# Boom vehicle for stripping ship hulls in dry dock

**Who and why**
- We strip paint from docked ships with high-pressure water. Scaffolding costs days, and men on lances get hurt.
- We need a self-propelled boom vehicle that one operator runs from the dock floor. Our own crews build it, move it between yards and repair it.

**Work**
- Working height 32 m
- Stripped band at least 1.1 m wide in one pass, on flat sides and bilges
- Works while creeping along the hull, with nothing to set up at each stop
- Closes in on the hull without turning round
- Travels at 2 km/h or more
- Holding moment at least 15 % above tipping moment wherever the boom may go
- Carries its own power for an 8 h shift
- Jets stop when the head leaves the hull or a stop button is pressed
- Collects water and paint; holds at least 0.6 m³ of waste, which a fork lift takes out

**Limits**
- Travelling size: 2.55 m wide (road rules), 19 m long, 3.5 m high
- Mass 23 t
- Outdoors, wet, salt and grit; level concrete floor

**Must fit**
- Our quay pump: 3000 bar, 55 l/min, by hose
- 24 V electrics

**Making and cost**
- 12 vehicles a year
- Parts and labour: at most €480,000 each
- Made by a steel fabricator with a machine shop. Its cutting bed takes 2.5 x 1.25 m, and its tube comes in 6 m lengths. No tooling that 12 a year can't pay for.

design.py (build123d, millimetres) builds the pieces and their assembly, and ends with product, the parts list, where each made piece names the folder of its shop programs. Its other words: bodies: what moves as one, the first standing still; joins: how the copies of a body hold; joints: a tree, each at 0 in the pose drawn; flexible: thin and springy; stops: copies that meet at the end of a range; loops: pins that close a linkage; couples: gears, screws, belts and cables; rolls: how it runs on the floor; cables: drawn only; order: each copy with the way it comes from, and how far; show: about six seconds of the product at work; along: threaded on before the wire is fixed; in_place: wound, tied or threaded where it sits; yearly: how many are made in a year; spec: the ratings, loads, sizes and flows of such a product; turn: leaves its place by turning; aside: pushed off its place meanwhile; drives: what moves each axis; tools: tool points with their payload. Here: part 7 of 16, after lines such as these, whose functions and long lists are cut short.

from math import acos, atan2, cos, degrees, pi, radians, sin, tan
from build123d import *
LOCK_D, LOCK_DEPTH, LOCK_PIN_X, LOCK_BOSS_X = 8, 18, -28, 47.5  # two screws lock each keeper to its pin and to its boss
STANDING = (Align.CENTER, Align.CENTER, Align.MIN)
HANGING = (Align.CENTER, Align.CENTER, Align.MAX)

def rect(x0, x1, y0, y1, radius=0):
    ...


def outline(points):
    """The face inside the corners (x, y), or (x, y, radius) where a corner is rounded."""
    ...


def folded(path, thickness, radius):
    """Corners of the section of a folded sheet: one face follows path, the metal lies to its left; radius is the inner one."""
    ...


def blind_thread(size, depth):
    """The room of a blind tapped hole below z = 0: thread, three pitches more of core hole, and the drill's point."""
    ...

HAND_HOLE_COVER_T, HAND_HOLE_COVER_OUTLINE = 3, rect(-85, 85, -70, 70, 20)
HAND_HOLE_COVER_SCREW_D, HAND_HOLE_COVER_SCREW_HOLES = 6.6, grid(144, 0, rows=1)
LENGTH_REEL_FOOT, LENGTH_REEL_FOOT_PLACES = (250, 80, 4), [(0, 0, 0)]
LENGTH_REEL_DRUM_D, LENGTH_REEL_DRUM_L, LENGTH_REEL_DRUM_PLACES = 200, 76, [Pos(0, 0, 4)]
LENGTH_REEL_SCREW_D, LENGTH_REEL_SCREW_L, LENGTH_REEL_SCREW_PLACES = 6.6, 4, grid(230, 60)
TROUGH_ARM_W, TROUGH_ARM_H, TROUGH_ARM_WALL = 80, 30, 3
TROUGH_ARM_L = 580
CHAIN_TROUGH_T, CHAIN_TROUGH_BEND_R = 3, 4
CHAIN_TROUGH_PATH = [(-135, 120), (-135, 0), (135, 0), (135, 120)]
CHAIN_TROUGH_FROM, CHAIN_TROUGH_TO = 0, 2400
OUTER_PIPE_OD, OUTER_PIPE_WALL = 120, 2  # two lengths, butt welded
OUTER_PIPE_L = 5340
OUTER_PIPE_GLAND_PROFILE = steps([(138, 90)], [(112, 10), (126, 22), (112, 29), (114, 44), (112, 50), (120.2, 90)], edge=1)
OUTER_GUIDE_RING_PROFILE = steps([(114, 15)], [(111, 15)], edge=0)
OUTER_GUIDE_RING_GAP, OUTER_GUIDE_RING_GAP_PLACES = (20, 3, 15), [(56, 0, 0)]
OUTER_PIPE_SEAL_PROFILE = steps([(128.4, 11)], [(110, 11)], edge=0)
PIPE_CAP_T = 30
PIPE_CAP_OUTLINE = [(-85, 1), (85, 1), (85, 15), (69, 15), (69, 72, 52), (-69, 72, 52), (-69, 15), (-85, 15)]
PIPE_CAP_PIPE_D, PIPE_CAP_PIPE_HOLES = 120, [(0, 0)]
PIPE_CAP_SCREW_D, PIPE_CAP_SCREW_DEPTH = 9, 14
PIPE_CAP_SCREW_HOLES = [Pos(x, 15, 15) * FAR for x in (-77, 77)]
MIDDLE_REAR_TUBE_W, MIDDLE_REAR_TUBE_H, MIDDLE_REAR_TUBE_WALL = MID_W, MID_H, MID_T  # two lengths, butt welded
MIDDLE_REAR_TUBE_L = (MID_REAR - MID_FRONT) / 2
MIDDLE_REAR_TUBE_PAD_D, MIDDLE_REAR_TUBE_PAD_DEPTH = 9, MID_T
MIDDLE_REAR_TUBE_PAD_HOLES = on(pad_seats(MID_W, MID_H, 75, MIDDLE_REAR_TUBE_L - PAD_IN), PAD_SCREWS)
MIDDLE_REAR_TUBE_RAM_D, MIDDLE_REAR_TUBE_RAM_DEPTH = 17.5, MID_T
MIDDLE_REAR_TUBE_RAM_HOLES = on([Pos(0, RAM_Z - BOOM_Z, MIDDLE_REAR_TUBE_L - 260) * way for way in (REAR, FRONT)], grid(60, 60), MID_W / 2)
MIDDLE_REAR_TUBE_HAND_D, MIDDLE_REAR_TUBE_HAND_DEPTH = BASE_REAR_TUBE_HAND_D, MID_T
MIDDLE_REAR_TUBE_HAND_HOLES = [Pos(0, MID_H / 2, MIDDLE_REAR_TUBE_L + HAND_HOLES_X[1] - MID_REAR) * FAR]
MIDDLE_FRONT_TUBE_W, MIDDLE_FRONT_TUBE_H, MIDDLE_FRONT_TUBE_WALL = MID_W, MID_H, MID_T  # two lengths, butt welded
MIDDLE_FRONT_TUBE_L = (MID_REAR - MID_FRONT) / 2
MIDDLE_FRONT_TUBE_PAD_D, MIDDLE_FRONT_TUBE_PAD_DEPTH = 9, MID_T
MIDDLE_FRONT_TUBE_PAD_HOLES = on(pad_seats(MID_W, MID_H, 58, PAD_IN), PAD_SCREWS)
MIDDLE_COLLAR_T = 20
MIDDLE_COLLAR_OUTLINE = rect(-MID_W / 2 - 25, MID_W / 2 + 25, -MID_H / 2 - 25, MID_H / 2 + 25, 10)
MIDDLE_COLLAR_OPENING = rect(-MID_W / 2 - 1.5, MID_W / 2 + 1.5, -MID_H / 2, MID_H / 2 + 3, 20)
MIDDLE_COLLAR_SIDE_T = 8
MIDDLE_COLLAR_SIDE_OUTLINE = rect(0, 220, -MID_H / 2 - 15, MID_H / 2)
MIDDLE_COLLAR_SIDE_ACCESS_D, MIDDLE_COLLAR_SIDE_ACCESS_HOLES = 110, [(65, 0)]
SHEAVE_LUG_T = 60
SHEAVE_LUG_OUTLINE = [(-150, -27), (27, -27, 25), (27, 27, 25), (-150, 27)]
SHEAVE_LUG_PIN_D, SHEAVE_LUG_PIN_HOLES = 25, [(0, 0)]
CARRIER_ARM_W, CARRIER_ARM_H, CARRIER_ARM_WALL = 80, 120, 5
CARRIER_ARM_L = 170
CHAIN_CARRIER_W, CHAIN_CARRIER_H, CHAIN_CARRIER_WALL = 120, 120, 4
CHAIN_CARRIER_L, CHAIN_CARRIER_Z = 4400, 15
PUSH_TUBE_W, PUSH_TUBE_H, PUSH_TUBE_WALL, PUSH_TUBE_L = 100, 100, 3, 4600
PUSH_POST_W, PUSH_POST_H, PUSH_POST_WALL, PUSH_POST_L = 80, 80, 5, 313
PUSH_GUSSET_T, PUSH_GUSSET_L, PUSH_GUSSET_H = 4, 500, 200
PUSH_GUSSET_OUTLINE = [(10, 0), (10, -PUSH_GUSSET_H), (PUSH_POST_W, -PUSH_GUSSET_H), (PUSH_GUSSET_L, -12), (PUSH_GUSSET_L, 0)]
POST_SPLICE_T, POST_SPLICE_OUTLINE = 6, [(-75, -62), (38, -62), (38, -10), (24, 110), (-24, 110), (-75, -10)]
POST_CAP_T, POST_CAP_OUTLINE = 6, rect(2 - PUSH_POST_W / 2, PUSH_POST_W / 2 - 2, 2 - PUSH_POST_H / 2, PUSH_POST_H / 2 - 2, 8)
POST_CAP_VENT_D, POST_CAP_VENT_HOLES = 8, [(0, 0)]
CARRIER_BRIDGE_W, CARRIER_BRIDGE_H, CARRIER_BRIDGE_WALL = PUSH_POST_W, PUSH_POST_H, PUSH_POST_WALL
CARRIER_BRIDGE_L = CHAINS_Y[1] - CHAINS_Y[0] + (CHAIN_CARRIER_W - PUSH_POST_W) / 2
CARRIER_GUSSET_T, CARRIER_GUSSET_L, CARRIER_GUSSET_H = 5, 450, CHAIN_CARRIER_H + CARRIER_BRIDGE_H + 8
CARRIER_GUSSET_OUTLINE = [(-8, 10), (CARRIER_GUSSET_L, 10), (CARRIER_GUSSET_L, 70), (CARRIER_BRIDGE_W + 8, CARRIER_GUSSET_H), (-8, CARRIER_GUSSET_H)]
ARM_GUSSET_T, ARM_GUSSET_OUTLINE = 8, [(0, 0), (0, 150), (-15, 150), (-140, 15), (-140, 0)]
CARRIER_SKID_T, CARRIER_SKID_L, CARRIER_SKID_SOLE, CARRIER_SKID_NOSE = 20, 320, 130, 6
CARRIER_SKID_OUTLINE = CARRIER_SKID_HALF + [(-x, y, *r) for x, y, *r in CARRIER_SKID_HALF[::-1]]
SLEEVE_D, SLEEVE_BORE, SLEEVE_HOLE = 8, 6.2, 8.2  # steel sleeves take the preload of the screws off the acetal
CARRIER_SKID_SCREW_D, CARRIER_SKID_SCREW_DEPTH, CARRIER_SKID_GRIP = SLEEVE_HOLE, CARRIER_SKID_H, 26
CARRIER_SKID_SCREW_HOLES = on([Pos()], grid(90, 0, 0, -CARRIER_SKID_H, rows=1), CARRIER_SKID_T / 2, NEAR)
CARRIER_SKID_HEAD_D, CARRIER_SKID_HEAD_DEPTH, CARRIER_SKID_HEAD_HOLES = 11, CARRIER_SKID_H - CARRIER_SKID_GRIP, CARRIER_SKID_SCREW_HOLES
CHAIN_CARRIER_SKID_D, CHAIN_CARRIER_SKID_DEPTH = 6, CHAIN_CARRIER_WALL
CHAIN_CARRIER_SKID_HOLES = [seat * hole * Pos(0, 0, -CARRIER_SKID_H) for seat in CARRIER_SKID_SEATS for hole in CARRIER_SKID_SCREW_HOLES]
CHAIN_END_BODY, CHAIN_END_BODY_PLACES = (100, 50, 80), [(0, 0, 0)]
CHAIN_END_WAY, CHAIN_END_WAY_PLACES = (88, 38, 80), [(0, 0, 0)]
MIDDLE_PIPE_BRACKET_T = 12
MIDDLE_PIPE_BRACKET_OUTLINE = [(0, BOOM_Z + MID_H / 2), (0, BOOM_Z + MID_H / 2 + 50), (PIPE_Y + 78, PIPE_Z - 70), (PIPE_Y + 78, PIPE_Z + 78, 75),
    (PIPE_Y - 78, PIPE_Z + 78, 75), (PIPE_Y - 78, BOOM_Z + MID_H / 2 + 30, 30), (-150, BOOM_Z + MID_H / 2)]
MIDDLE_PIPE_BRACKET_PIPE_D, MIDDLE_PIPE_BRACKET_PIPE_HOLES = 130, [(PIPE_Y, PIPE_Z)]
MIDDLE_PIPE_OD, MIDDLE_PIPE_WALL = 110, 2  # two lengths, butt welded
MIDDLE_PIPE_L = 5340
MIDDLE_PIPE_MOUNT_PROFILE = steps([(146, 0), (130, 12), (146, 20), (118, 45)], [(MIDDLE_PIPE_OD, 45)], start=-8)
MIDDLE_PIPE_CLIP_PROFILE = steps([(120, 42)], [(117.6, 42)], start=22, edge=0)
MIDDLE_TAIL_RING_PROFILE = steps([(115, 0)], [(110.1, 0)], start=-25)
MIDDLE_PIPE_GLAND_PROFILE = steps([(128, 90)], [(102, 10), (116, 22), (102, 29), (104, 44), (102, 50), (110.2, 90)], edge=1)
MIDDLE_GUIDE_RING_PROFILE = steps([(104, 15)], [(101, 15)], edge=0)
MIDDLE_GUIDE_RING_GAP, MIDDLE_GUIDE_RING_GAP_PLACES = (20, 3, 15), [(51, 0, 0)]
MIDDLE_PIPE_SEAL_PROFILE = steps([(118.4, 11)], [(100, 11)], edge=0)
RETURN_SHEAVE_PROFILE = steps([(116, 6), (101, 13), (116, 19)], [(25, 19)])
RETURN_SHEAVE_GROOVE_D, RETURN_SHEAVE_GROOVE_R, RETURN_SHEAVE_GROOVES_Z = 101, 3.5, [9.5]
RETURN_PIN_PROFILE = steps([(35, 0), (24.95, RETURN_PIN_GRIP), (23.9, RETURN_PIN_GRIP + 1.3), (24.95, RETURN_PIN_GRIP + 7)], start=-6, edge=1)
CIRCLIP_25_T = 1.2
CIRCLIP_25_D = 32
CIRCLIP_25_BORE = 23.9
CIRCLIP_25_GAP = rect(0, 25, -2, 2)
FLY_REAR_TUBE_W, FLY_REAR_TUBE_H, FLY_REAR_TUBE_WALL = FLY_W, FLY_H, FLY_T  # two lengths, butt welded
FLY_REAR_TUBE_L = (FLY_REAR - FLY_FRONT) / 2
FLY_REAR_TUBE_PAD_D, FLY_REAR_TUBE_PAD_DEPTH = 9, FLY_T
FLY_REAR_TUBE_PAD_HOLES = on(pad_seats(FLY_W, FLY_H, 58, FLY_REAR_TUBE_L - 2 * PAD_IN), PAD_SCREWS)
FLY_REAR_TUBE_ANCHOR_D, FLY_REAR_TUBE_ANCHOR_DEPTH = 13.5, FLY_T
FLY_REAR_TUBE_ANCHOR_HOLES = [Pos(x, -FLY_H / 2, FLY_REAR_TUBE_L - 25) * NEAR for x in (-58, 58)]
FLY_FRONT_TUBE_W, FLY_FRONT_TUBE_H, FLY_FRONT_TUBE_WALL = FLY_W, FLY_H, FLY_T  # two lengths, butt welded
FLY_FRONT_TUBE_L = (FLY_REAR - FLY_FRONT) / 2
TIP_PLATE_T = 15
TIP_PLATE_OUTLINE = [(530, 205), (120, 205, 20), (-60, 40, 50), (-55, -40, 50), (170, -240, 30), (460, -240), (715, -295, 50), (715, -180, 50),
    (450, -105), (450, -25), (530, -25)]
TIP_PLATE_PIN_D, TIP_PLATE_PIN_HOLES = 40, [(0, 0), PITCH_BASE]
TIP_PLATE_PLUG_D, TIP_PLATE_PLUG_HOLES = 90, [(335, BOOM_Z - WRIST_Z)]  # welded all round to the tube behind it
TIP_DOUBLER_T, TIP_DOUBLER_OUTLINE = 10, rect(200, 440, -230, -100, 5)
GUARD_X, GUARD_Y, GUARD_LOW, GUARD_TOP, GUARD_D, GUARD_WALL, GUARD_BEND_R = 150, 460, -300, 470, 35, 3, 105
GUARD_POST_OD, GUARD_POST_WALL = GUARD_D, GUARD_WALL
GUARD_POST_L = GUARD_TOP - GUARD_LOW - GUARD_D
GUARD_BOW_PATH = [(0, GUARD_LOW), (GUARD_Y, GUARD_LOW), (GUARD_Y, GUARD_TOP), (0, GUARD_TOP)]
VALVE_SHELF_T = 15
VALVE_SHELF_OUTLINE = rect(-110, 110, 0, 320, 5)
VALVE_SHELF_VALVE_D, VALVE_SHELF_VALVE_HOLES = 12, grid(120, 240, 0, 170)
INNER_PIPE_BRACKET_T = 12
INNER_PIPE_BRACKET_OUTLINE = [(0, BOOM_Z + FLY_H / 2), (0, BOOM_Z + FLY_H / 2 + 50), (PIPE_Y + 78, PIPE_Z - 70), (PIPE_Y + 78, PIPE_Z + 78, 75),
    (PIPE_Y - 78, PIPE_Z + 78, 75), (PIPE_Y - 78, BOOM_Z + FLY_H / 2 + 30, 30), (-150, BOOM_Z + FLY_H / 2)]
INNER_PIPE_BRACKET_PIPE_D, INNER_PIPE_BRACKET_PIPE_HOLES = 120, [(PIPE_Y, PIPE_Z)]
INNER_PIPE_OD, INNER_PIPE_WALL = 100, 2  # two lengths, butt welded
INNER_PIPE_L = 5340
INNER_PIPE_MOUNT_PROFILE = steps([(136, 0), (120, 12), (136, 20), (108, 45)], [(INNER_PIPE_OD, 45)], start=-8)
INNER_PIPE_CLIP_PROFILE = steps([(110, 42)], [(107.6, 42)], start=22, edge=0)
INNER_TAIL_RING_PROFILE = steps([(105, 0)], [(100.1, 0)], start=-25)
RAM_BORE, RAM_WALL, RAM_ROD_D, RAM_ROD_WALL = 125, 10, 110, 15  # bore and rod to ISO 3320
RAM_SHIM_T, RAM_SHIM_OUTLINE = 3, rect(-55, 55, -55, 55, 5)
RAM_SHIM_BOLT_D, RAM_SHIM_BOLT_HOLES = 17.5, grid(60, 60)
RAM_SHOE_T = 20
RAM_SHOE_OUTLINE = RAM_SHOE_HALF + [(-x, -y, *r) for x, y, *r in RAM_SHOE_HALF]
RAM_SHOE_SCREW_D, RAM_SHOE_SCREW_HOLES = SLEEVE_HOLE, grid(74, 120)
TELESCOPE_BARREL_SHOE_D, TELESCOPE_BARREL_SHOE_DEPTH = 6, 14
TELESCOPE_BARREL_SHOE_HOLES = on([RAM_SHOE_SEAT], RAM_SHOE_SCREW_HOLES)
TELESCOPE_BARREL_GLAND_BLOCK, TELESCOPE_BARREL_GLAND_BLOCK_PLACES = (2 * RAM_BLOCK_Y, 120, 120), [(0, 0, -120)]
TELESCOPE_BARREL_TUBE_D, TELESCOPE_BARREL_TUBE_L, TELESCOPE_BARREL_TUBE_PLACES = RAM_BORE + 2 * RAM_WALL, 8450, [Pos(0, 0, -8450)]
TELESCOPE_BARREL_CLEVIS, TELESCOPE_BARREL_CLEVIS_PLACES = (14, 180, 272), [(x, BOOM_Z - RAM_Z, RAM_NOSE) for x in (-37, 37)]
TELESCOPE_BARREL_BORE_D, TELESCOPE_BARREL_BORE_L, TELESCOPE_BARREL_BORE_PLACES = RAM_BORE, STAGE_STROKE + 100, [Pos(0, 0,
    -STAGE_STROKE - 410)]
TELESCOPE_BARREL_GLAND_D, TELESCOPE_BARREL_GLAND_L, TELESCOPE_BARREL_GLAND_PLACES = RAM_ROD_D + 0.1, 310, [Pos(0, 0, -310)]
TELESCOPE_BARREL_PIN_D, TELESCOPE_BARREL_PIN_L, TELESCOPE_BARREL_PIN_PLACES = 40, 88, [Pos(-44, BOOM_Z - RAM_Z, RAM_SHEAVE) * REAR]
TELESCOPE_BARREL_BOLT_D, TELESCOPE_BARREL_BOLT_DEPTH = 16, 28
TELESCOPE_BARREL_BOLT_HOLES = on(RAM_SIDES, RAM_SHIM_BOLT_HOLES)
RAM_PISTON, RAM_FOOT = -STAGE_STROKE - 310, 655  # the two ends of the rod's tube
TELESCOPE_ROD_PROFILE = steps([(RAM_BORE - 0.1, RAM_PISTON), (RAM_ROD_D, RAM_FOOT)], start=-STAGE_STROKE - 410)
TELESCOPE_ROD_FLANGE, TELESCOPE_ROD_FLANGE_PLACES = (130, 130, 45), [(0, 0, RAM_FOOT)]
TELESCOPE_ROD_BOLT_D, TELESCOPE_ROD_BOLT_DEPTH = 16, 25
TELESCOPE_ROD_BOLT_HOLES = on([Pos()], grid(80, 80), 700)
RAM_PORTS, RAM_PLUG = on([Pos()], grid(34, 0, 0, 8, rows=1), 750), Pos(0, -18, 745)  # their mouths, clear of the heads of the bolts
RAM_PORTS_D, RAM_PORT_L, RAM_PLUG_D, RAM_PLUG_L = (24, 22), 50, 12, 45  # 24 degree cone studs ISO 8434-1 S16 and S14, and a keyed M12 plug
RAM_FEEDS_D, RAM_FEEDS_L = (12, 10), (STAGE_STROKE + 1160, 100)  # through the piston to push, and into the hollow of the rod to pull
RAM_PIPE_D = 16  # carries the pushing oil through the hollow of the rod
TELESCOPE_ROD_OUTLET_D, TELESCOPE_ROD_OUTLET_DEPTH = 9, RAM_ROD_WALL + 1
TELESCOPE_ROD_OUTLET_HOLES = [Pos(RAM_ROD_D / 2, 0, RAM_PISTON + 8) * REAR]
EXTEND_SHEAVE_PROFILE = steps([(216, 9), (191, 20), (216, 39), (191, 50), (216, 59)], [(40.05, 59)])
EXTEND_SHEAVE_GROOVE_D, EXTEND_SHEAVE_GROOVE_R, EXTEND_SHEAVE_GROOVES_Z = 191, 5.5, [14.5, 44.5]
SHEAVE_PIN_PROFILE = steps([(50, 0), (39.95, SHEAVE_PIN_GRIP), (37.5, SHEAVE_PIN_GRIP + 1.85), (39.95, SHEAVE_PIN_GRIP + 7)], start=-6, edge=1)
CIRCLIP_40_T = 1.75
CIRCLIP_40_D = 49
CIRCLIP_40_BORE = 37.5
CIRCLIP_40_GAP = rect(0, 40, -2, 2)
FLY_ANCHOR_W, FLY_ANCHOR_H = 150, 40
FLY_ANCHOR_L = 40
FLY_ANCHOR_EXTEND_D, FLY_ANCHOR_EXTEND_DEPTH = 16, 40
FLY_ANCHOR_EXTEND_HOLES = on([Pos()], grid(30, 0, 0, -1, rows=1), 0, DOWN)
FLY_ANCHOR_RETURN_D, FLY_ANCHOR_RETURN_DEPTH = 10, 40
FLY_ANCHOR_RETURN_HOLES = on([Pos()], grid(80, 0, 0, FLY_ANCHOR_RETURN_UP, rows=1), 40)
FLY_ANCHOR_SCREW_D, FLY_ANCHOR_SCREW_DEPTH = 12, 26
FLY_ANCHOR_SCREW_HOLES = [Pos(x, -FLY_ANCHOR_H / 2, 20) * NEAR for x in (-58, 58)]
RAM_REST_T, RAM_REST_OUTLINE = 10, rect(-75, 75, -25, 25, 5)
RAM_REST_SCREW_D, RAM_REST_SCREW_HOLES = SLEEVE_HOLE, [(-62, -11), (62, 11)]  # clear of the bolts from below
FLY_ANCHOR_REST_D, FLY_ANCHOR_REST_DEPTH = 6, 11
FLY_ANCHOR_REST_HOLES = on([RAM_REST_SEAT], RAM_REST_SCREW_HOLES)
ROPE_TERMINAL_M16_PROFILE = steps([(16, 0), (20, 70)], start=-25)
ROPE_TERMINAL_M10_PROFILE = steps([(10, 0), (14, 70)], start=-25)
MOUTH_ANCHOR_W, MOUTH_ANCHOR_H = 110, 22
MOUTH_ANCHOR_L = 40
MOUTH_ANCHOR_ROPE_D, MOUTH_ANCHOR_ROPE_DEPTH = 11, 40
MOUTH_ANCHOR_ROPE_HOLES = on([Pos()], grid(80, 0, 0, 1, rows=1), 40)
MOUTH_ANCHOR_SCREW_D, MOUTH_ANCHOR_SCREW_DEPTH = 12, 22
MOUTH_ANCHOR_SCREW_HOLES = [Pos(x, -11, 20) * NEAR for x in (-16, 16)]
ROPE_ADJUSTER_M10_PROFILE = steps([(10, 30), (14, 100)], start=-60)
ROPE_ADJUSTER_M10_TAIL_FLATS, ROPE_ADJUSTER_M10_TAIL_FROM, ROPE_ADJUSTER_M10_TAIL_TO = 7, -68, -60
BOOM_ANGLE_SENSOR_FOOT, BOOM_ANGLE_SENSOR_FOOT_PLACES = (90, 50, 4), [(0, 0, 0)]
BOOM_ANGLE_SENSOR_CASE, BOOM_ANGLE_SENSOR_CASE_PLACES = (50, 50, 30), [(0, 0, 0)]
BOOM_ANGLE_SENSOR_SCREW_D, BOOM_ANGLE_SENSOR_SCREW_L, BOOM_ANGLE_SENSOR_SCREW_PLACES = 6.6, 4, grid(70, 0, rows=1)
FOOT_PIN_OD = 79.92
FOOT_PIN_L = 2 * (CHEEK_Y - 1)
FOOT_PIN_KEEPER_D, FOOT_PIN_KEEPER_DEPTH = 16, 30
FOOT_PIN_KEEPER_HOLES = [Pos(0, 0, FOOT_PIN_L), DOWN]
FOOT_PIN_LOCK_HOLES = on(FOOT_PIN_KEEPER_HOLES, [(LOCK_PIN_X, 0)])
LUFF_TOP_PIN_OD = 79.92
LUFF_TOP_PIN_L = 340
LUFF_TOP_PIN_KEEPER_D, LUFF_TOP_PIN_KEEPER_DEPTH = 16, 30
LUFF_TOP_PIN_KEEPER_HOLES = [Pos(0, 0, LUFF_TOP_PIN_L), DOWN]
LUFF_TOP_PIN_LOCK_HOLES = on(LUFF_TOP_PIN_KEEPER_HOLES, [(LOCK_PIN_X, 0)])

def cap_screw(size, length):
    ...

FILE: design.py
def make_trough_arm():
    with BuildPart() as part:
        with BuildSketch():
            RectangleRounded(TROUGH_ARM_W, TROUGH_ARM_H, 2 * TROUGH_ARM_WALL)
            RectangleRounded(TROUGH_ARM_W - 2 * TROUGH_ARM_WALL, TROUGH_ARM_H - 2 * TROUGH_ARM_WALL, TROUGH_ARM_WALL, mode=Mode.SUBTRACT)
        extrude(amount=TROUGH_ARM_L)
    return part.part


def make_chain_trough():
    with BuildPart() as part:
        with BuildSketch(Plane.XY.offset(CHAIN_TROUGH_FROM)):
            add(outline(folded(CHAIN_TROUGH_PATH, CHAIN_TROUGH_T, CHAIN_TROUGH_BEND_R)))
        extrude(amount=CHAIN_TROUGH_TO - CHAIN_TROUGH_FROM)
    return part.part


def make_outer_pipe():
    """Half of a stage of the telescopic suction line."""
    with BuildPart() as part:
        with BuildSketch():
            Circle(OUTER_PIPE_OD / 2)
            Circle(OUTER_PIPE_OD / 2 - OUTER_PIPE_WALL, mode=Mode.SUBTRACT)
        extrude(amount=OUTER_PIPE_L)
    return part.part


def make_outer_pipe_gland():
    """Guides and seals the next pipe."""
    with BuildPart() as part:
        with BuildSketch(Plane.XZ):
            add(outline(OUTER_PIPE_GLAND_PROFILE))
        revolve(axis=Axis.Z)
    return part.part


def make_outer_guide_ring():
    with BuildPart() as part:
        with BuildSketch(Plane.XZ):
            add(outline(OUTER_GUIDE_RING_PROFILE))
        revolve(axis=Axis.Z)
        with Locations(*OUTER_GUIDE_RING_GAP_PLACES):
            Box(*OUTER_GUIDE_RING_GAP, align=STANDING, mode=Mode.SUBTRACT)
    return part.part


def make_outer_pipe_seal():
    with BuildPart() as part:
        with BuildSketch(Plane.XZ):
            add(outline(OUTER_PIPE_SEAL_PROFILE))
        revolve(axis=Axis.Z)
    return part.part

def make_pipe_cap():
    """Upper half of a split clamp."""
    with BuildPart() as part:
        with BuildSketch():
            add(outline(PIPE_CAP_OUTLINE))
            with Locations(*PIPE_CAP_PIPE_HOLES):
                Circle(PIPE_CAP_PIPE_D / 2, mode=Mode.SUBTRACT)
        extrude(amount=PIPE_CAP_T)
        with Locations(*PIPE_CAP_SCREW_HOLES):
            Cylinder(PIPE_CAP_SCREW_D / 2, PIPE_CAP_SCREW_DEPTH, align=HANGING, mode=Mode.SUBTRACT)
    return part.part


def make_middle_rear_tube():
    with BuildPart() as part:
        with BuildSketch():
            RectangleRounded(MIDDLE_REAR_TUBE_W, MIDDLE_REAR_TUBE_H, 2 * MIDDLE_REAR_TUBE_WALL)
            RectangleRounded(MIDDLE_REAR_TUBE_W - 2 * MIDDLE_REAR_TUBE_WALL, MIDDLE_REAR_TUBE_H - 2 * MIDDLE_REAR_TUBE_WALL, MIDDLE_REAR_TUBE_WALL, mode=Mode.SUBTRACT)
        extrude(amount=MIDDLE_REAR_TUBE_L)
        with Locations(*MIDDLE_REAR_TUBE_PAD_HOLES):
            Cylinder(MIDDLE_REAR_TUBE_PAD_D / 2, MIDDLE_REAR_TUBE_PAD_DEPTH, align=HANGING, mode=Mode.SUBTRACT)
        with Locations(*MIDDLE_REAR_TUBE_RAM_HOLES):
            Cylinder(MIDDLE_REAR_TUBE_RAM_D / 2, MIDDLE_REAR_TUBE_RAM_DEPTH, align=HANGING, mode=Mode.SUBTRACT)
        with Locations(*MIDDLE_REAR_TUBE_HAND_HOLES):
            Cylinder(MIDDLE_REAR_TUBE_HAND_D / 2, MIDDLE_REAR_TUBE_HAND_DEPTH, align=HANGING, mode=Mode.SUBTRACT)
    return part.part


def make_middle_front_tube():
    with BuildPart() as part:
        with BuildSketch():
            RectangleRounded(MIDDLE_FRONT_TUBE_W, MIDDLE_FRONT_TUBE_H, 2 * MIDDLE_FRONT_TUBE_WALL)
            RectangleRounded(MIDDLE_FRONT_TUBE_W - 2 * MIDDLE_FRONT_TUBE_WALL, MIDDLE_FRONT_TUBE_H - 2 * MIDDLE_FRONT_TUBE_WALL, MIDDLE_FRONT_TUBE_WALL, mode=Mode.SUBTRACT)
        extrude(amount=MIDDLE_FRONT_TUBE_L)
        with Locations(*MIDDLE_FRONT_TUBE_PAD_HOLES):
            Cylinder(MIDDLE_FRONT_TUBE_PAD_D / 2, MIDDLE_FRONT_TUBE_PAD_DEPTH, align=HANGING, mode=Mode.SUBTRACT)
    return part.part


def make_middle_collar():
    with BuildPart() as part:
        with BuildSketch():
            add(outline(MIDDLE_COLLAR_OUTLINE))
            add(outline(MIDDLE_COLLAR_OPENING), mode=Mode.SUBTRACT)
        extrude(amount=MIDDLE_COLLAR_T)
    return part.part


def make_middle_collar_side():
    with BuildPart() as part:
        with BuildSketch():
            add(outline(MIDDLE_COLLAR_SIDE_OUTLINE))
            with Locations(*MIDDLE_COLLAR_SIDE_ACCESS_HOLES):
                Circle(MIDDLE_COLLAR_SIDE_ACCESS_D / 2, mode=Mode.SUBTRACT)
        extrude(amount=MIDDLE_COLLAR_SIDE_T)
    return part.part


def make_sheave_lug():
    with BuildPart() as part:
        with BuildSketch():
            add(outline(SHEAVE_LUG_OUTLINE))
            with Locations(*SHEAVE_LUG_PIN_HOLES):
                Circle(SHEAVE_LUG_PIN_D / 2, mode=Mode.SUBTRACT)
        extrude(amount=SHEAVE_LUG_T)
    return part.part


def make_carrier_arm():
    with BuildPart() as part:
        with BuildSketch():
            RectangleRounded(CARRIER_ARM_W, CARRIER_ARM_H, 2 * CARRIER_ARM_WALL)
            RectangleRounded(CARRIER_ARM_W - 2 * CARRIER_ARM_WALL, CARRIER_ARM_H - 2 * CARRIER_ARM_WALL, CARRIER_ARM_WALL, mode=Mode.SUBTRACT)
        extrude(amount=CARRIER_ARM_L)
    return part.part


def make_chain_carrier():
    """Open channel, in which the second energy chain lies."""
    with BuildPart() as part:
        with BuildSketch():
            add(outline(rect(-CHAIN_CARRIER_W / 2, CHAIN_CARRIER_W / 2, 0, CHAIN_CARRIER_H)))
            with Locations((0, CHAIN_CARRIER_WALL)):
                Rectangle(CHAIN_CARRIER_W - 2 * CHAIN_CARRIER_WALL, CHAIN_CARRIER_H, align=(Align.CENTER, Align.MIN), mode=Mode.SUBTRACT)
        extrude(amount=CHAIN_CARRIER_L)
        with Locations(*CHAIN_CARRIER_SKID_HOLES):
            Cylinder(CHAIN_CARRIER_SKID_D / 2, CHAIN_CARRIER_SKID_DEPTH, align=HANGING, mode=Mode.SUBTRACT)
    return part.part


def make_push_tube():
    """Takes the lines from the moving end of a chain to the mouth of the next section; the chain then spans 4.8 m at most."""
    with BuildPart() as part:
        with BuildSketch():
            RectangleRounded(PUSH_TUBE_W, PUSH_TUBE_H, 2 * PUSH_TUBE_WALL)
            RectangleRounded(PUSH_TUBE_W - 2 * PUSH_TUBE_WALL, PUSH_TUBE_H - 2 * PUSH_TUBE_WALL, PUSH_TUBE_WALL, mode=Mode.SUBTRACT)
        extrude(amount=PUSH_TUBE_L)
    return part.part


def make_push_post():
    with BuildPart() as part:
        with BuildSketch():
            RectangleRounded(PUSH_POST_W, PUSH_POST_H, 2 * PUSH_POST_WALL)
            RectangleRounded(PUSH_POST_W - 2 * PUSH_POST_WALL, PUSH_POST_H - 2 * PUSH_POST_WALL, PUSH_POST_WALL, mode=Mode.SUBTRACT)
        extrude(amount=PUSH_POST_L)
    return part.part


def make_push_gusset():
    """Two lap the sides of a push post, and bear the push tube right under its side walls."""
    with BuildPart() as part:
        with BuildSketch():
            add(outline(PUSH_GUSSET_OUTLINE))
        extrude(amount=PUSH_GUSSET_T)
    return part.part


def make_post_splice():
    """Laps the foot of a push post and the arm under it, in front and behind, and passes the moment from wall to wall."""
    with BuildPart() as part:
        with BuildSketch():
            add(outline(POST_SPLICE_OUTLINE))
        extrude(amount=POST_SPLICE_T)
    return part.part


def make_post_cap():
    """Keeps the end of the twisted post at the tip square."""
    with BuildPart() as part:
        with BuildSketch():
            add(outline(POST_CAP_OUTLINE))
            with Locations(*POST_CAP_VENT_HOLES):
                Circle(POST_CAP_VENT_D / 2, mode=Mode.SUBTRACT)
        extrude(amount=POST_CAP_T)
    return part.part


def make_carrier_bridge():
    """Closes the root of the chain carrier into a frame, and holds its outer wall from the push post; the hoses pass under it."""
    with BuildPart() as part:
        with BuildSketch():
            RectangleRounded(CARRIER_BRIDGE_W, CARRIER_BRIDGE_H, 2 * CARRIER_BRIDGE_WALL)
            RectangleRounded(CARRIER_BRIDGE_W - 2 * CARRIER_BRIDGE_WALL, CARRIER_BRIDGE_H - 2 * CARRIER_BRIDGE_WALL, CARRIER_BRIDGE_WALL, mode=Mode.SUBTRACT)
        extrude(amount=CARRIER_BRIDGE_L)
    return part.part


def make_carrier_gusset():
    """Shuts the end of the bridge and laps the outer wall of the chain carrier."""
    with BuildPart() as part:
        with BuildSketch():
            add(outline(CARRIER_GUSSET_OUTLINE))
        extrude(amount=CARRIER_GUSSET_T)
    return part.part


def make_arm_gusset():
    """Stays the carrier arm from the front collar against the sway of slewing."""
    with BuildPart() as part:
        with BuildSketch():
            add(outline(ARM_GUSSET_OUTLINE))
        extrude(amount=ARM_GUSSET_T)
    return part.part


def sleeve(length):
    with BuildPart() as part:
        with BuildSketch():
            Circle(SLEEVE_D / 2)
            Circle(SLEEVE_BORE / 2, mode=Mode.SUBTRACT)
        extrude(amount=length)
    return part.part


def make_carrier_skid():
    """Two bear the tail of the chain carrier in the trough; the ramp lifts it in again when the boom comes home."""
    with BuildPart() as part:
        with BuildSketch():
            add(outline(CARRIER_SKID_OUTLINE))
        extrude(amount=CARRIER_SKID_T)
        with Locations(*CARRIER_SKID_SCREW_HOLES):
            Cylinder(CARRIER_SKID_SCREW_D / 2, CARRIER_SKID_SCREW_DEPTH, align=HANGING, mode=Mode.SUBTRACT)
        with Locations(*CARRIER_SKID_HEAD_HOLES):
            Cylinder(CARRIER_SKID_HEAD_D / 2, CARRIER_SKID_HEAD_DEPTH, align=HANGING, mode=Mode.SUBTRACT)
    return part.part


def make_skid_sleeve():
    return sleeve(CARRIER_SKID_GRIP)


def make_chain_end():
    """End link of an energy chain; the links between are drawn among the cables"""
    with BuildPart() as part:
        with Locations(*CHAIN_END_BODY_PLACES):
            Box(*CHAIN_END_BODY, align=STANDING)
        with Locations(*CHAIN_END_WAY_PLACES):
            Box(*CHAIN_END_WAY, align=STANDING, mode=Mode.SUBTRACT)
    return part.part


def make_middle_pipe_bracket():
    with BuildPart() as part:
        with BuildSketch():
            add(outline(MIDDLE_PIPE_BRACKET_OUTLINE))
            with Locations(*MIDDLE_PIPE_BRACKET_PIPE_HOLES):
                Circle(MIDDLE_PIPE_BRACKET_PIPE_D / 2, mode=Mode.SUBTRACT)
        extrude(amount=MIDDLE_PIPE_BRACKET_T)
    return part.part


def make_middle_pipe():
    """Half of a stage of the telescopic suction line."""
    with BuildPart() as part:
        with BuildSketch():
            Circle(MIDDLE_PIPE_OD / 2)
            Circle(MIDDLE_PIPE_OD / 2 - MIDDLE_PIPE_WALL, mode=Mode.SUBTRACT)
        extrude(amount=MIDDLE_PIPE_L)
    return part.part


def make_middle_pipe_mount():
    """Lets the pipe float in its bracket, so that the wear pads alone carry the boom section."""
    with BuildPart() as part:
        with BuildSketch(Plane.XZ):
            add(outline(MIDDLE_PIPE_MOUNT_PROFILE))
        revolve(axis=Axis.Z)
    return part.part


def make_middle_pipe_clip():
    """Band round the neck of the mount, without its bolt"""
    with BuildPart() as part:
        with BuildSketch(Plane.XZ):
            add(outline(MIDDLE_PIPE_CLIP_PROFILE))
        revolve(axis=Axis.Z)
    return part.part


def make_middle_tail_ring():
    """Guides the tail of the pipe in the next one."""
    with BuildPart() as part:
        with BuildSketch(Plane.XZ):
            add(outline(MIDDLE_TAIL_RING_PROFILE))
        revolve(axis=Axis.Z)
    return part.part


def make_middle_pipe_gland():
    """Guides and seals the next pipe."""
    with BuildPart() as part:
        with BuildSketch(Plane.XZ):
            add(outline(MIDDLE_PIPE_GLAND_PROFILE))
        revolve(axis=Axis.Z)
    return part.part


def make_middle_guide_ring():
    with BuildPart() as part:
        with BuildSketch(Plane.XZ):
            add(outline(MIDDLE_GUIDE_RING_PROFILE))
        revolve(axis=Axis.Z)
        with Locations(*MIDDLE_GUIDE_RING_GAP_PLACES):
            Box(*MIDDLE_GUIDE_RING_GAP, align=STANDING, mode=Mode.SUBTRACT)
    return part.part


def make_middle_pipe_seal():
    with BuildPart() as part:
        with BuildSketch(Plane.XZ):
            add(outline(MIDDLE_PIPE_SEAL_PROFILE))
        revolve(axis=Axis.Z)
    return part.part


def make_return_sheave():
    """Its rims run closer to the wall of the boom than the rope is thick, which keeps the rope on."""
    with BuildPart() as part:
        with BuildSketch(Plane.XZ):
            add(outline(RETURN_SHEAVE_PROFILE))
        revolve(axis=Axis.Z)
        with Locations(*[(0, 0, z) for z in RETURN_SHEAVE_GROOVES_Z]):
            Torus(RETURN_SHEAVE_GROOVE_D / 2, RETURN_SHEAVE_GROOVE_R, mode=Mode.SUBTRACT)
    return part.part


def make_return_pin():
    """Headed pin with a DIN 471 groove."""
    with BuildPart() as part:
        with BuildSketch(Plane.XZ):
            add(outline(RETURN_PIN_PROFILE))
        revolve(axis=Axis.Z)
    return part.part


def make_circlip_25():
    with BuildPart() as part:
        with BuildSketch():
            Circle(CIRCLIP_25_D / 2)
            Circle(CIRCLIP_25_BORE / 2, mode=Mode.SUBTRACT)
            add(outline(CIRCLIP_25_GAP), mode=Mode.SUBTRACT)
        extrude(amount=CIRCLIP_25_T)
    return part.part


def make_fly_rear_tube():
    with BuildPart() as part:
        with BuildSketch():
            RectangleRounded(FLY_REAR_TUBE_W, FLY_REAR_TUBE_H, 2 * FLY_REAR_TUBE_WALL)
            RectangleRounded(FLY_REAR_TUBE_W - 2 * FLY_REAR_TUBE_WALL, FLY_REAR_TUBE_H - 2 * FLY_REAR_TUBE_WALL, FLY_REAR_TUBE_WALL, mode=Mode.SUBTRACT)
        extrude(amount=FLY_REAR_TUBE_L)
        with Locations(*FLY_REAR_TUBE_PAD_HOLES):
            Cylinder(FLY_REAR_TUBE_PAD_D / 2, FLY_REAR_TUBE_PAD_DEPTH, align=HANGING, mode=Mode.SUBTRACT)
        with Locations(*FLY_REAR_TUBE_ANCHOR_HOLES):
            Cylinder(FLY_REAR_TUBE_ANCHOR_D / 2, FLY_REAR_TUBE_ANCHOR_DEPTH, align=HANGING, mode=Mode.SUBTRACT)
    return part.part


def make_fly_front_tube():
    with BuildPart() as part:
        with BuildSketch():
            RectangleRounded(FLY_FRONT_TUBE_W, FLY_FRONT_TUBE_H, 2 * FLY_FRONT_TUBE_WALL)
            RectangleRounded(FLY_FRONT_TUBE_W - 2 * FLY_FRONT_TUBE_WALL, FLY_FRONT_TUBE_H - 2 * FLY_FRONT_TUBE_WALL, FLY_FRONT_TUBE_WALL, mode=Mode.SUBTRACT)
        extrude(amount=FLY_FRONT_TUBE_L)
    return part.part


def make_tip_plate():
    """Carries the wrist pin and, on its tail, the pitch cylinder."""
    with BuildPart() as part:
        with BuildSketch():
            add(outline(TIP_PLATE_OUTLINE))
            with Locations(*TIP_PLATE_PIN_HOLES):
                Circle(TIP_PLATE_PIN_D / 2, mode=Mode.SUBTRACT)
            with Locations(*TIP_PLATE_PLUG_HOLES):
                Circle(TIP_PLATE_PLUG_D / 2, mode=Mode.SUBTRACT)
        extrude(amount=TIP_PLATE_T)
    return part.part


def make_tip_doubler():
    """Stiffens the root of the near ear of the pitch cylinder, as the valve shelf does the far one."""
    with BuildPart() as part:
        with BuildSketch():
            add(outline(TIP_DOUBLER_OUTLINE))
        extrude(amount=TIP_DOUBLER_T)
    return part.part


def make_guard_post():
    with BuildPart() as part:
        with BuildSketch():
            Circle(GUARD_POST_OD / 2)
            Circle(GUARD_POST_OD / 2 - GUARD_POST_WALL, mode=Mode.SUBTRACT)
        extrude(amount=GUARD_POST_L)
    return part.part


def make_guard_bow():
    """Half of the hose guard."""
    with BuildPart() as part:
        with BuildLine() as line:
            FilletPolyline(*GUARD_BOW_PATH, radius=GUARD_BEND_R)
        with BuildSketch(Plane(GUARD_BOW_PATH[0], z_dir=(1, 0, 0))):
            Circle(GUARD_D / 2)
            Circle(GUARD_D / 2 - GUARD_WALL, mode=Mode.SUBTRACT)
        sweep(path=line.wire())
    return part.part


def make_valve_shelf():
    with BuildPart() as part:
        with BuildSketch():
            add(outline(VALVE_SHELF_OUTLINE))
            with Locations(*VALVE_SHELF_VALVE_HOLES):
                Circle(VALVE_SHELF_VALVE_D / 2, mode=Mode.SUBTRACT)
        extrude(amount=VALVE_SHELF_T)
    return part.part


def make_inner_pipe_bracket():
    with BuildPart() as part:
        with BuildSketch():
            add(outline(INNER_PIPE_BRACKET_OUTLINE))
            with Locations(*INNER_PIPE_BRACKET_PIPE_HOLES):
                Circle(INNER_PIPE_BRACKET_PIPE_D / 2, mode=Mode.SUBTRACT)
        extrude(amount=INNER_PIPE_BRACKET_T)
    return part.part


def make_inner_pipe():
    """Half of a stage of the telescopic suction line."""
    with BuildPart() as part:
        with BuildSketch():
            Circle(INNER_PIPE_OD / 2)
            Circle(INNER_PIPE_OD / 2 - INNER_PIPE_WALL, mode=Mode.SUBTRACT)
        extrude(amount=INNER_PIPE_L)
    return part.part


def make_inner_pipe_mount():
    """Lets the pipe float in its bracket, so that the wear pads alone carry the boom section."""
    with BuildPart() as part:
        with BuildSketch(Plane.XZ):
            add(outline(INNER_PIPE_MOUNT_PROFILE))
        revolve(axis=Axis.Z)
    return part.part


def make_inner_pipe_clip():
    """Band round the neck of the mount, without its bolt"""
    with BuildPart() as part:
        with BuildSketch(Plane.XZ):
            add(outline(INNER_PIPE_CLIP_PROFILE))
        revolve(axis=Axis.Z)
    return part.part


def make_inner_tail_ring():
    """Guides the tail of the pipe in the next one."""
    with BuildPart() as part:
        with BuildSketch(Plane.XZ):
            add(outline(INNER_TAIL_RING_PROFILE))
        revolve(axis=Axis.Z)
    return part.part


def make_telescope_barrel():
    with BuildPart() as part:
        with Locations(*TELESCOPE_BARREL_GLAND_BLOCK_PLACES):
            Box(*TELESCOPE_BARREL_GLAND_BLOCK, align=STANDING)
        with Locations(*TELESCOPE_BARREL_TUBE_PLACES):
            Cylinder(TELESCOPE_BARREL_TUBE_D / 2, TELESCOPE_BARREL_TUBE_L, align=STANDING)
        with Locations(*TELESCOPE_BARREL_CLEVIS_PLACES):
            Box(*TELESCOPE_BARREL_CLEVIS, align=STANDING)
        with Locations(*TELESCOPE_BARREL_BORE_PLACES):
            Cylinder(TELESCOPE_BARREL_BORE_D / 2, TELESCOPE_BARREL_BORE_L, align=STANDING, mode=Mode.SUBTRACT)
        with Locations(*TELESCOPE_BARREL_GLAND_PLACES):
            Cylinder(TELESCOPE_BARREL_GLAND_D / 2, TELESCOPE_BARREL_GLAND_L, align=STANDING, mode=Mode.SUBTRACT)
        with Locations(*TELESCOPE_BARREL_PIN_PLACES):
            Cylinder(TELESCOPE_BARREL_PIN_D / 2, TELESCOPE_BARREL_PIN_L, align=STANDING, mode=Mode.SUBTRACT)
        with Locations(*TELESCOPE_BARREL_BOLT_HOLES):
            add(blind_thread(TELESCOPE_BARREL_BOLT_D, TELESCOPE_BARREL_BOLT_DEPTH), mode=Mode.SUBTRACT)
        with Locations(*TELESCOPE_BARREL_SHOE_HOLES):
            Cylinder(TELESCOPE_BARREL_SHOE_D / 2, TELESCOPE_BARREL_SHOE_DEPTH, align=HANGING, mode=Mode.SUBTRACT)
    return part.part


def make_telescope_rod():
    """A tube between piston and flange. Oil to push runs through the pipe inside it; oil to pull runs round that, and out behind the piston."""
    with BuildPart() as part:
        with BuildSketch(Plane.XZ):
            add(outline(TELESCOPE_ROD_PROFILE))
        revolve(axis=Axis.Z)
        with BuildSketch(Plane.XY.offset(RAM_PISTON)):
            Circle(RAM_ROD_D / 2 - RAM_ROD_WALL)
            with Locations((RAM_PORTS[0].position.X, RAM_PORTS[0].position.Y)):
                Circle(RAM_PIPE_D / 2, mode=Mode.SUBTRACT)
        extrude(amount=RAM_FOOT - RAM_PISTON, mode=Mode.SUBTRACT)
        with Locations(*TELESCOPE_ROD_FLANGE_PLACES):
            Box(*TELESCOPE_ROD_FLANGE, align=STANDING)
        with Locations(*TELESCOPE_ROD_BOLT_HOLES):
            add(blind_thread(TELESCOPE_ROD_BOLT_D, TELESCOPE_ROD_BOLT_DEPTH), mode=Mode.SUBTRACT)
        with Locations(RAM_PLUG):
            Cylinder(RAM_PLUG_D / 2, RAM_PLUG_L, align=HANGING)
        for port, stud, feed, length in zip(RAM_PORTS, RAM_PORTS_D, RAM_FEEDS_D, RAM_FEEDS_L):
            with Locations(port):
                Cylinder(stud / 2, RAM_PORT_L, align=HANGING)
                Cylinder(feed / 2, length, align=HANGING, mode=Mode.SUBTRACT)
        with Locations(*TELESCOPE_ROD_OUTLET_HOLES):
            Cylinder(TELESCOPE_ROD_OUTLET_D / 2, TELESCOPE_ROD_OUTLET_DEPTH, align=HANGING, mode=Mode.SUBTRACT)
    return part.part


def make_ram_shim():
    """Chosen to suit the measured width inside the middle section."""
    with BuildPart() as part:
        with BuildSketch():
            add(outline(RAM_SHIM_OUTLINE))
            with Locations(*RAM_SHIM_BOLT_HOLES):
                Circle(RAM_SHIM_BOLT_D / 2, mode=Mode.SUBTRACT)
        extrude(amount=RAM_SHIM_T)
    return part.part


def make_ram_shoe():
    """Carries the nose of the telescope cylinder on all four walls of the fly; its notches pass the heads of the pad bolts."""
    with BuildPart() as part:
        with BuildSketch():
            add(outline(RAM_SHOE_OUTLINE))
            with Locations(*RAM_SHOE_SCREW_HOLES):
                Circle(RAM_SHOE_SCREW_D / 2, mode=Mode.SUBTRACT)
        extrude(amount=RAM_SHOE_T)
    return part.part


def make_shoe_sleeve():
    return sleeve(RAM_SHOE_T)


def make_cap_screw_m6x30():
    return cap_screw(6, 30)


def make_extend_sheave():
    """Its rims run closer to the wall of the boom than the rope is thick, which keeps the rope on."""
    with BuildPart() as part:
        with BuildSketch(Plane.XZ):
            add(outline(EXTEND_SHEAVE_PROFILE))
        revolve(axis=Axis.Z)
        with Locations(*[(0, 0, z) for z in EXTEND_SHEAVE_GROOVES_Z]):
            Torus(EXTEND_SHEAVE_GROOVE_D / 2, EXTEND_SHEAVE_GROOVE_R, mode=Mode.SUBTRACT)
    return part.part


def make_sheave_pin():
    """Headed pin with a DIN 471 groove."""
    with BuildPart() as part:
        with BuildSketch(Plane.XZ):
            add(outline(SHEAVE_PIN_PROFILE))
        revolve(axis=Axis.Z)
    return part.part


def make_circlip_40():
    with BuildPart() as part:
        with BuildSketch():
            Circle(CIRCLIP_40_D / 2)
            Circle(CIRCLIP_40_BORE / 2, mode=Mode.SUBTRACT)
            add(outline(CIRCLIP_40_GAP), mode=Mode.SUBTRACT)
        extrude(amount=CIRCLIP_40_T)
    return part.part


def make_fly_anchor():
    """All four ropes end here."""
    with BuildPart() as part:
        with BuildSketch():
            Rectangle(FLY_ANCHOR_W, FLY_ANCHOR_H)
        extrude(amount=FLY_ANCHOR_L)
        with Locations(*FLY_ANCHOR_EXTEND_HOLES):
            Cylinder(FLY_ANCHOR_EXTEND_D / 2, FLY_ANCHOR_EXTEND_DEPTH, align=HANGING, mode=Mode.SUBTRACT)
        with Locations(*FLY_ANCHOR_RETURN_HOLES):
            Cylinder(FLY_ANCHOR_RETURN_D / 2, FLY_ANCHOR_RETURN_DEPTH, align=HANGING, mode=Mode.SUBTRACT)
        with Locations(*FLY_ANCHOR_SCREW_HOLES):
            add(blind_thread(FLY_ANCHOR_SCREW_D, FLY_ANCHOR_SCREW_DEPTH), mode=Mode.SUBTRACT)
        with Locations(*FLY_ANCHOR_REST_HOLES):
            add(blind_thread(FLY_ANCHOR_REST_D, FLY_ANCHOR_REST_DEPTH), mode=Mode.SUBTRACT)
    return part.part

def make_ram_rest():
    """The sagging barrel of the telescope cylinder slides on it."""
    with BuildPart() as part:
        with BuildSketch():
            add(outline(RAM_REST_OUTLINE))
            with Locations(*RAM_REST_SCREW_HOLES):
                Circle(RAM_REST_SCREW_D / 2, mode=Mode.SUBTRACT)
        extrude(amount=RAM_REST_T)
    return part.part


def make_rest_sleeve():
    return sleeve(RAM_REST_T)


def make_cap_screw_m6x16():
    return cap_screw(6, 16)


def make_rope_terminal_m16():
    with BuildPart() as part:
        with BuildSketch(Plane.XZ):
            add(outline(ROPE_TERMINAL_M16_PROFILE))
        revolve(axis=Axis.Z)
    return part.part


def make_rope_terminal_m10():
    with BuildPart() as part:
        with BuildSketch(Plane.XZ):
            add(outline(ROPE_TERMINAL_M10_PROFILE))
        revolve(axis=Axis.Z)
    return part.part


def make_mouth_anchor():
    """The retracting ropes start here."""
    with BuildPart() as part:
        with BuildSketch():
            Rectangle(MOUTH_ANCHOR_W, MOUTH_ANCHOR_H)
        extrude(amount=MOUTH_ANCHOR_L)
        with Locations(*MOUTH_ANCHOR_ROPE_HOLES):
            Cylinder(MOUTH_ANCHOR_ROPE_D / 2, MOUTH_ANCHOR_ROPE_DEPTH, align=HANGING, mode=Mode.SUBTRACT)
        with Locations(*MOUTH_ANCHOR_SCREW_HOLES):
            Cylinder(MOUTH_ANCHOR_SCREW_D / 2, MOUTH_ANCHOR_SCREW_DEPTH, align=HANGING, mode=Mode.SUBTRACT)
    return part.part


def make_rope_adjuster_m10():
    """Set once, between two nuts: tightening the extending ropes tightens the retracting ones too."""
    with BuildPart() as part:
        with BuildSketch(Plane.XZ):
            add(outline(ROPE_ADJUSTER_M10_PROFILE))
        revolve(axis=Axis.Z)
        with BuildSketch(Plane.XY.offset(ROPE_ADJUSTER_M10_TAIL_FROM)):
            RegularPolygon(ROPE_ADJUSTER_M10_TAIL_FLATS / 2, 6, major_radius=False)
        extrude(amount=ROPE_ADJUSTER_M10_TAIL_TO - ROPE_ADJUSTER_M10_TAIL_FROM)
    return part.part


def make_boom_angle_sensor():
    with BuildPart() as part:
        with Locations(*BOOM_ANGLE_SENSOR_FOOT_PLACES):
            Box(*BOOM_ANGLE_SENSOR_FOOT, align=STANDING)
        with Locations(*BOOM_ANGLE_SENSOR_CASE_PLACES):
            Box(*BOOM_ANGLE_SENSOR_CASE, align=STANDING)
        with Locations(*BOOM_ANGLE_SENSOR_SCREW_PLACES):
            Cylinder(BOOM_ANGLE_SENSOR_SCREW_D / 2, BOOM_ANGLE_SENSOR_SCREW_L, align=STANDING, mode=Mode.SUBTRACT)
    return part.part


def make_hand_hole_cover():
    with BuildPart() as part:
        with BuildSketch():
            add(outline(HAND_HOLE_COVER_OUTLINE))
            with Locations(*HAND_HOLE_COVER_SCREW_HOLES):
                Circle(HAND_HOLE_COVER_SCREW_D / 2, mode=Mode.SUBTRACT)
        extrude(amount=HAND_HOLE_COVER_T)
    return part.part


def make_length_reel():
    """Second channel of the load moment limiter: it reads the stroke and the slope of the boom."""
    with BuildPart() as part:
        with Locations(*LENGTH_REEL_FOOT_PLACES):
            Box(*LENGTH_REEL_FOOT, align=STANDING)
        with Locations(*LENGTH_REEL_DRUM_PLACES):
            Cylinder(LENGTH_REEL_DRUM_D / 2, LENGTH_REEL_DRUM_L, align=STANDING)
        with Locations(*LENGTH_REEL_SCREW_PLACES):
            Cylinder(LENGTH_REEL_SCREW_D / 2, LENGTH_REEL_SCREW_L, align=STANDING, mode=Mode.SUBTRACT)
    return part.part


def make_foot_pin():
    """Hardened, tempered and ground; tapped for a keeper at each end."""
    with BuildPart() as part:
        with BuildSketch():
            Circle(FOOT_PIN_OD / 2)
        extrude(amount=FOOT_PIN_L)
        with Locations(*FOOT_PIN_KEEPER_HOLES):
            add(blind_thread(FOOT_PIN_KEEPER_D, FOOT_PIN_KEEPER_DEPTH), mode=Mode.SUBTRACT)
        with Locations(*FOOT_PIN_LOCK_HOLES):
            add(blind_thread(LOCK_D, LOCK_DEPTH), mode=Mode.SUBTRACT)
    return part.part


def make_luff_top_pin():
    """Hardened, tempered and ground; tapped for a keeper at each end."""
    with BuildPart() as part:
        with BuildSketch():
            Circle(LUFF_TOP_PIN_OD / 2)
        extrude(amount=LUFF_TOP_PIN_L)
        with Locations(*LUFF_TOP_PIN_KEEPER_HOLES):
            add(blind_thread(LUFF_TOP_PIN_KEEPER_D, LUFF_TOP_PIN_KEEPER_DEPTH), mode=Mode.SUBTRACT)
        with Locations(*LUFF_TOP_PIN_LOCK_HOLES):
            add(blind_thread(LOCK_D, LOCK_DEPTH), mode=Mode.SUBTRACT)
    return part.part
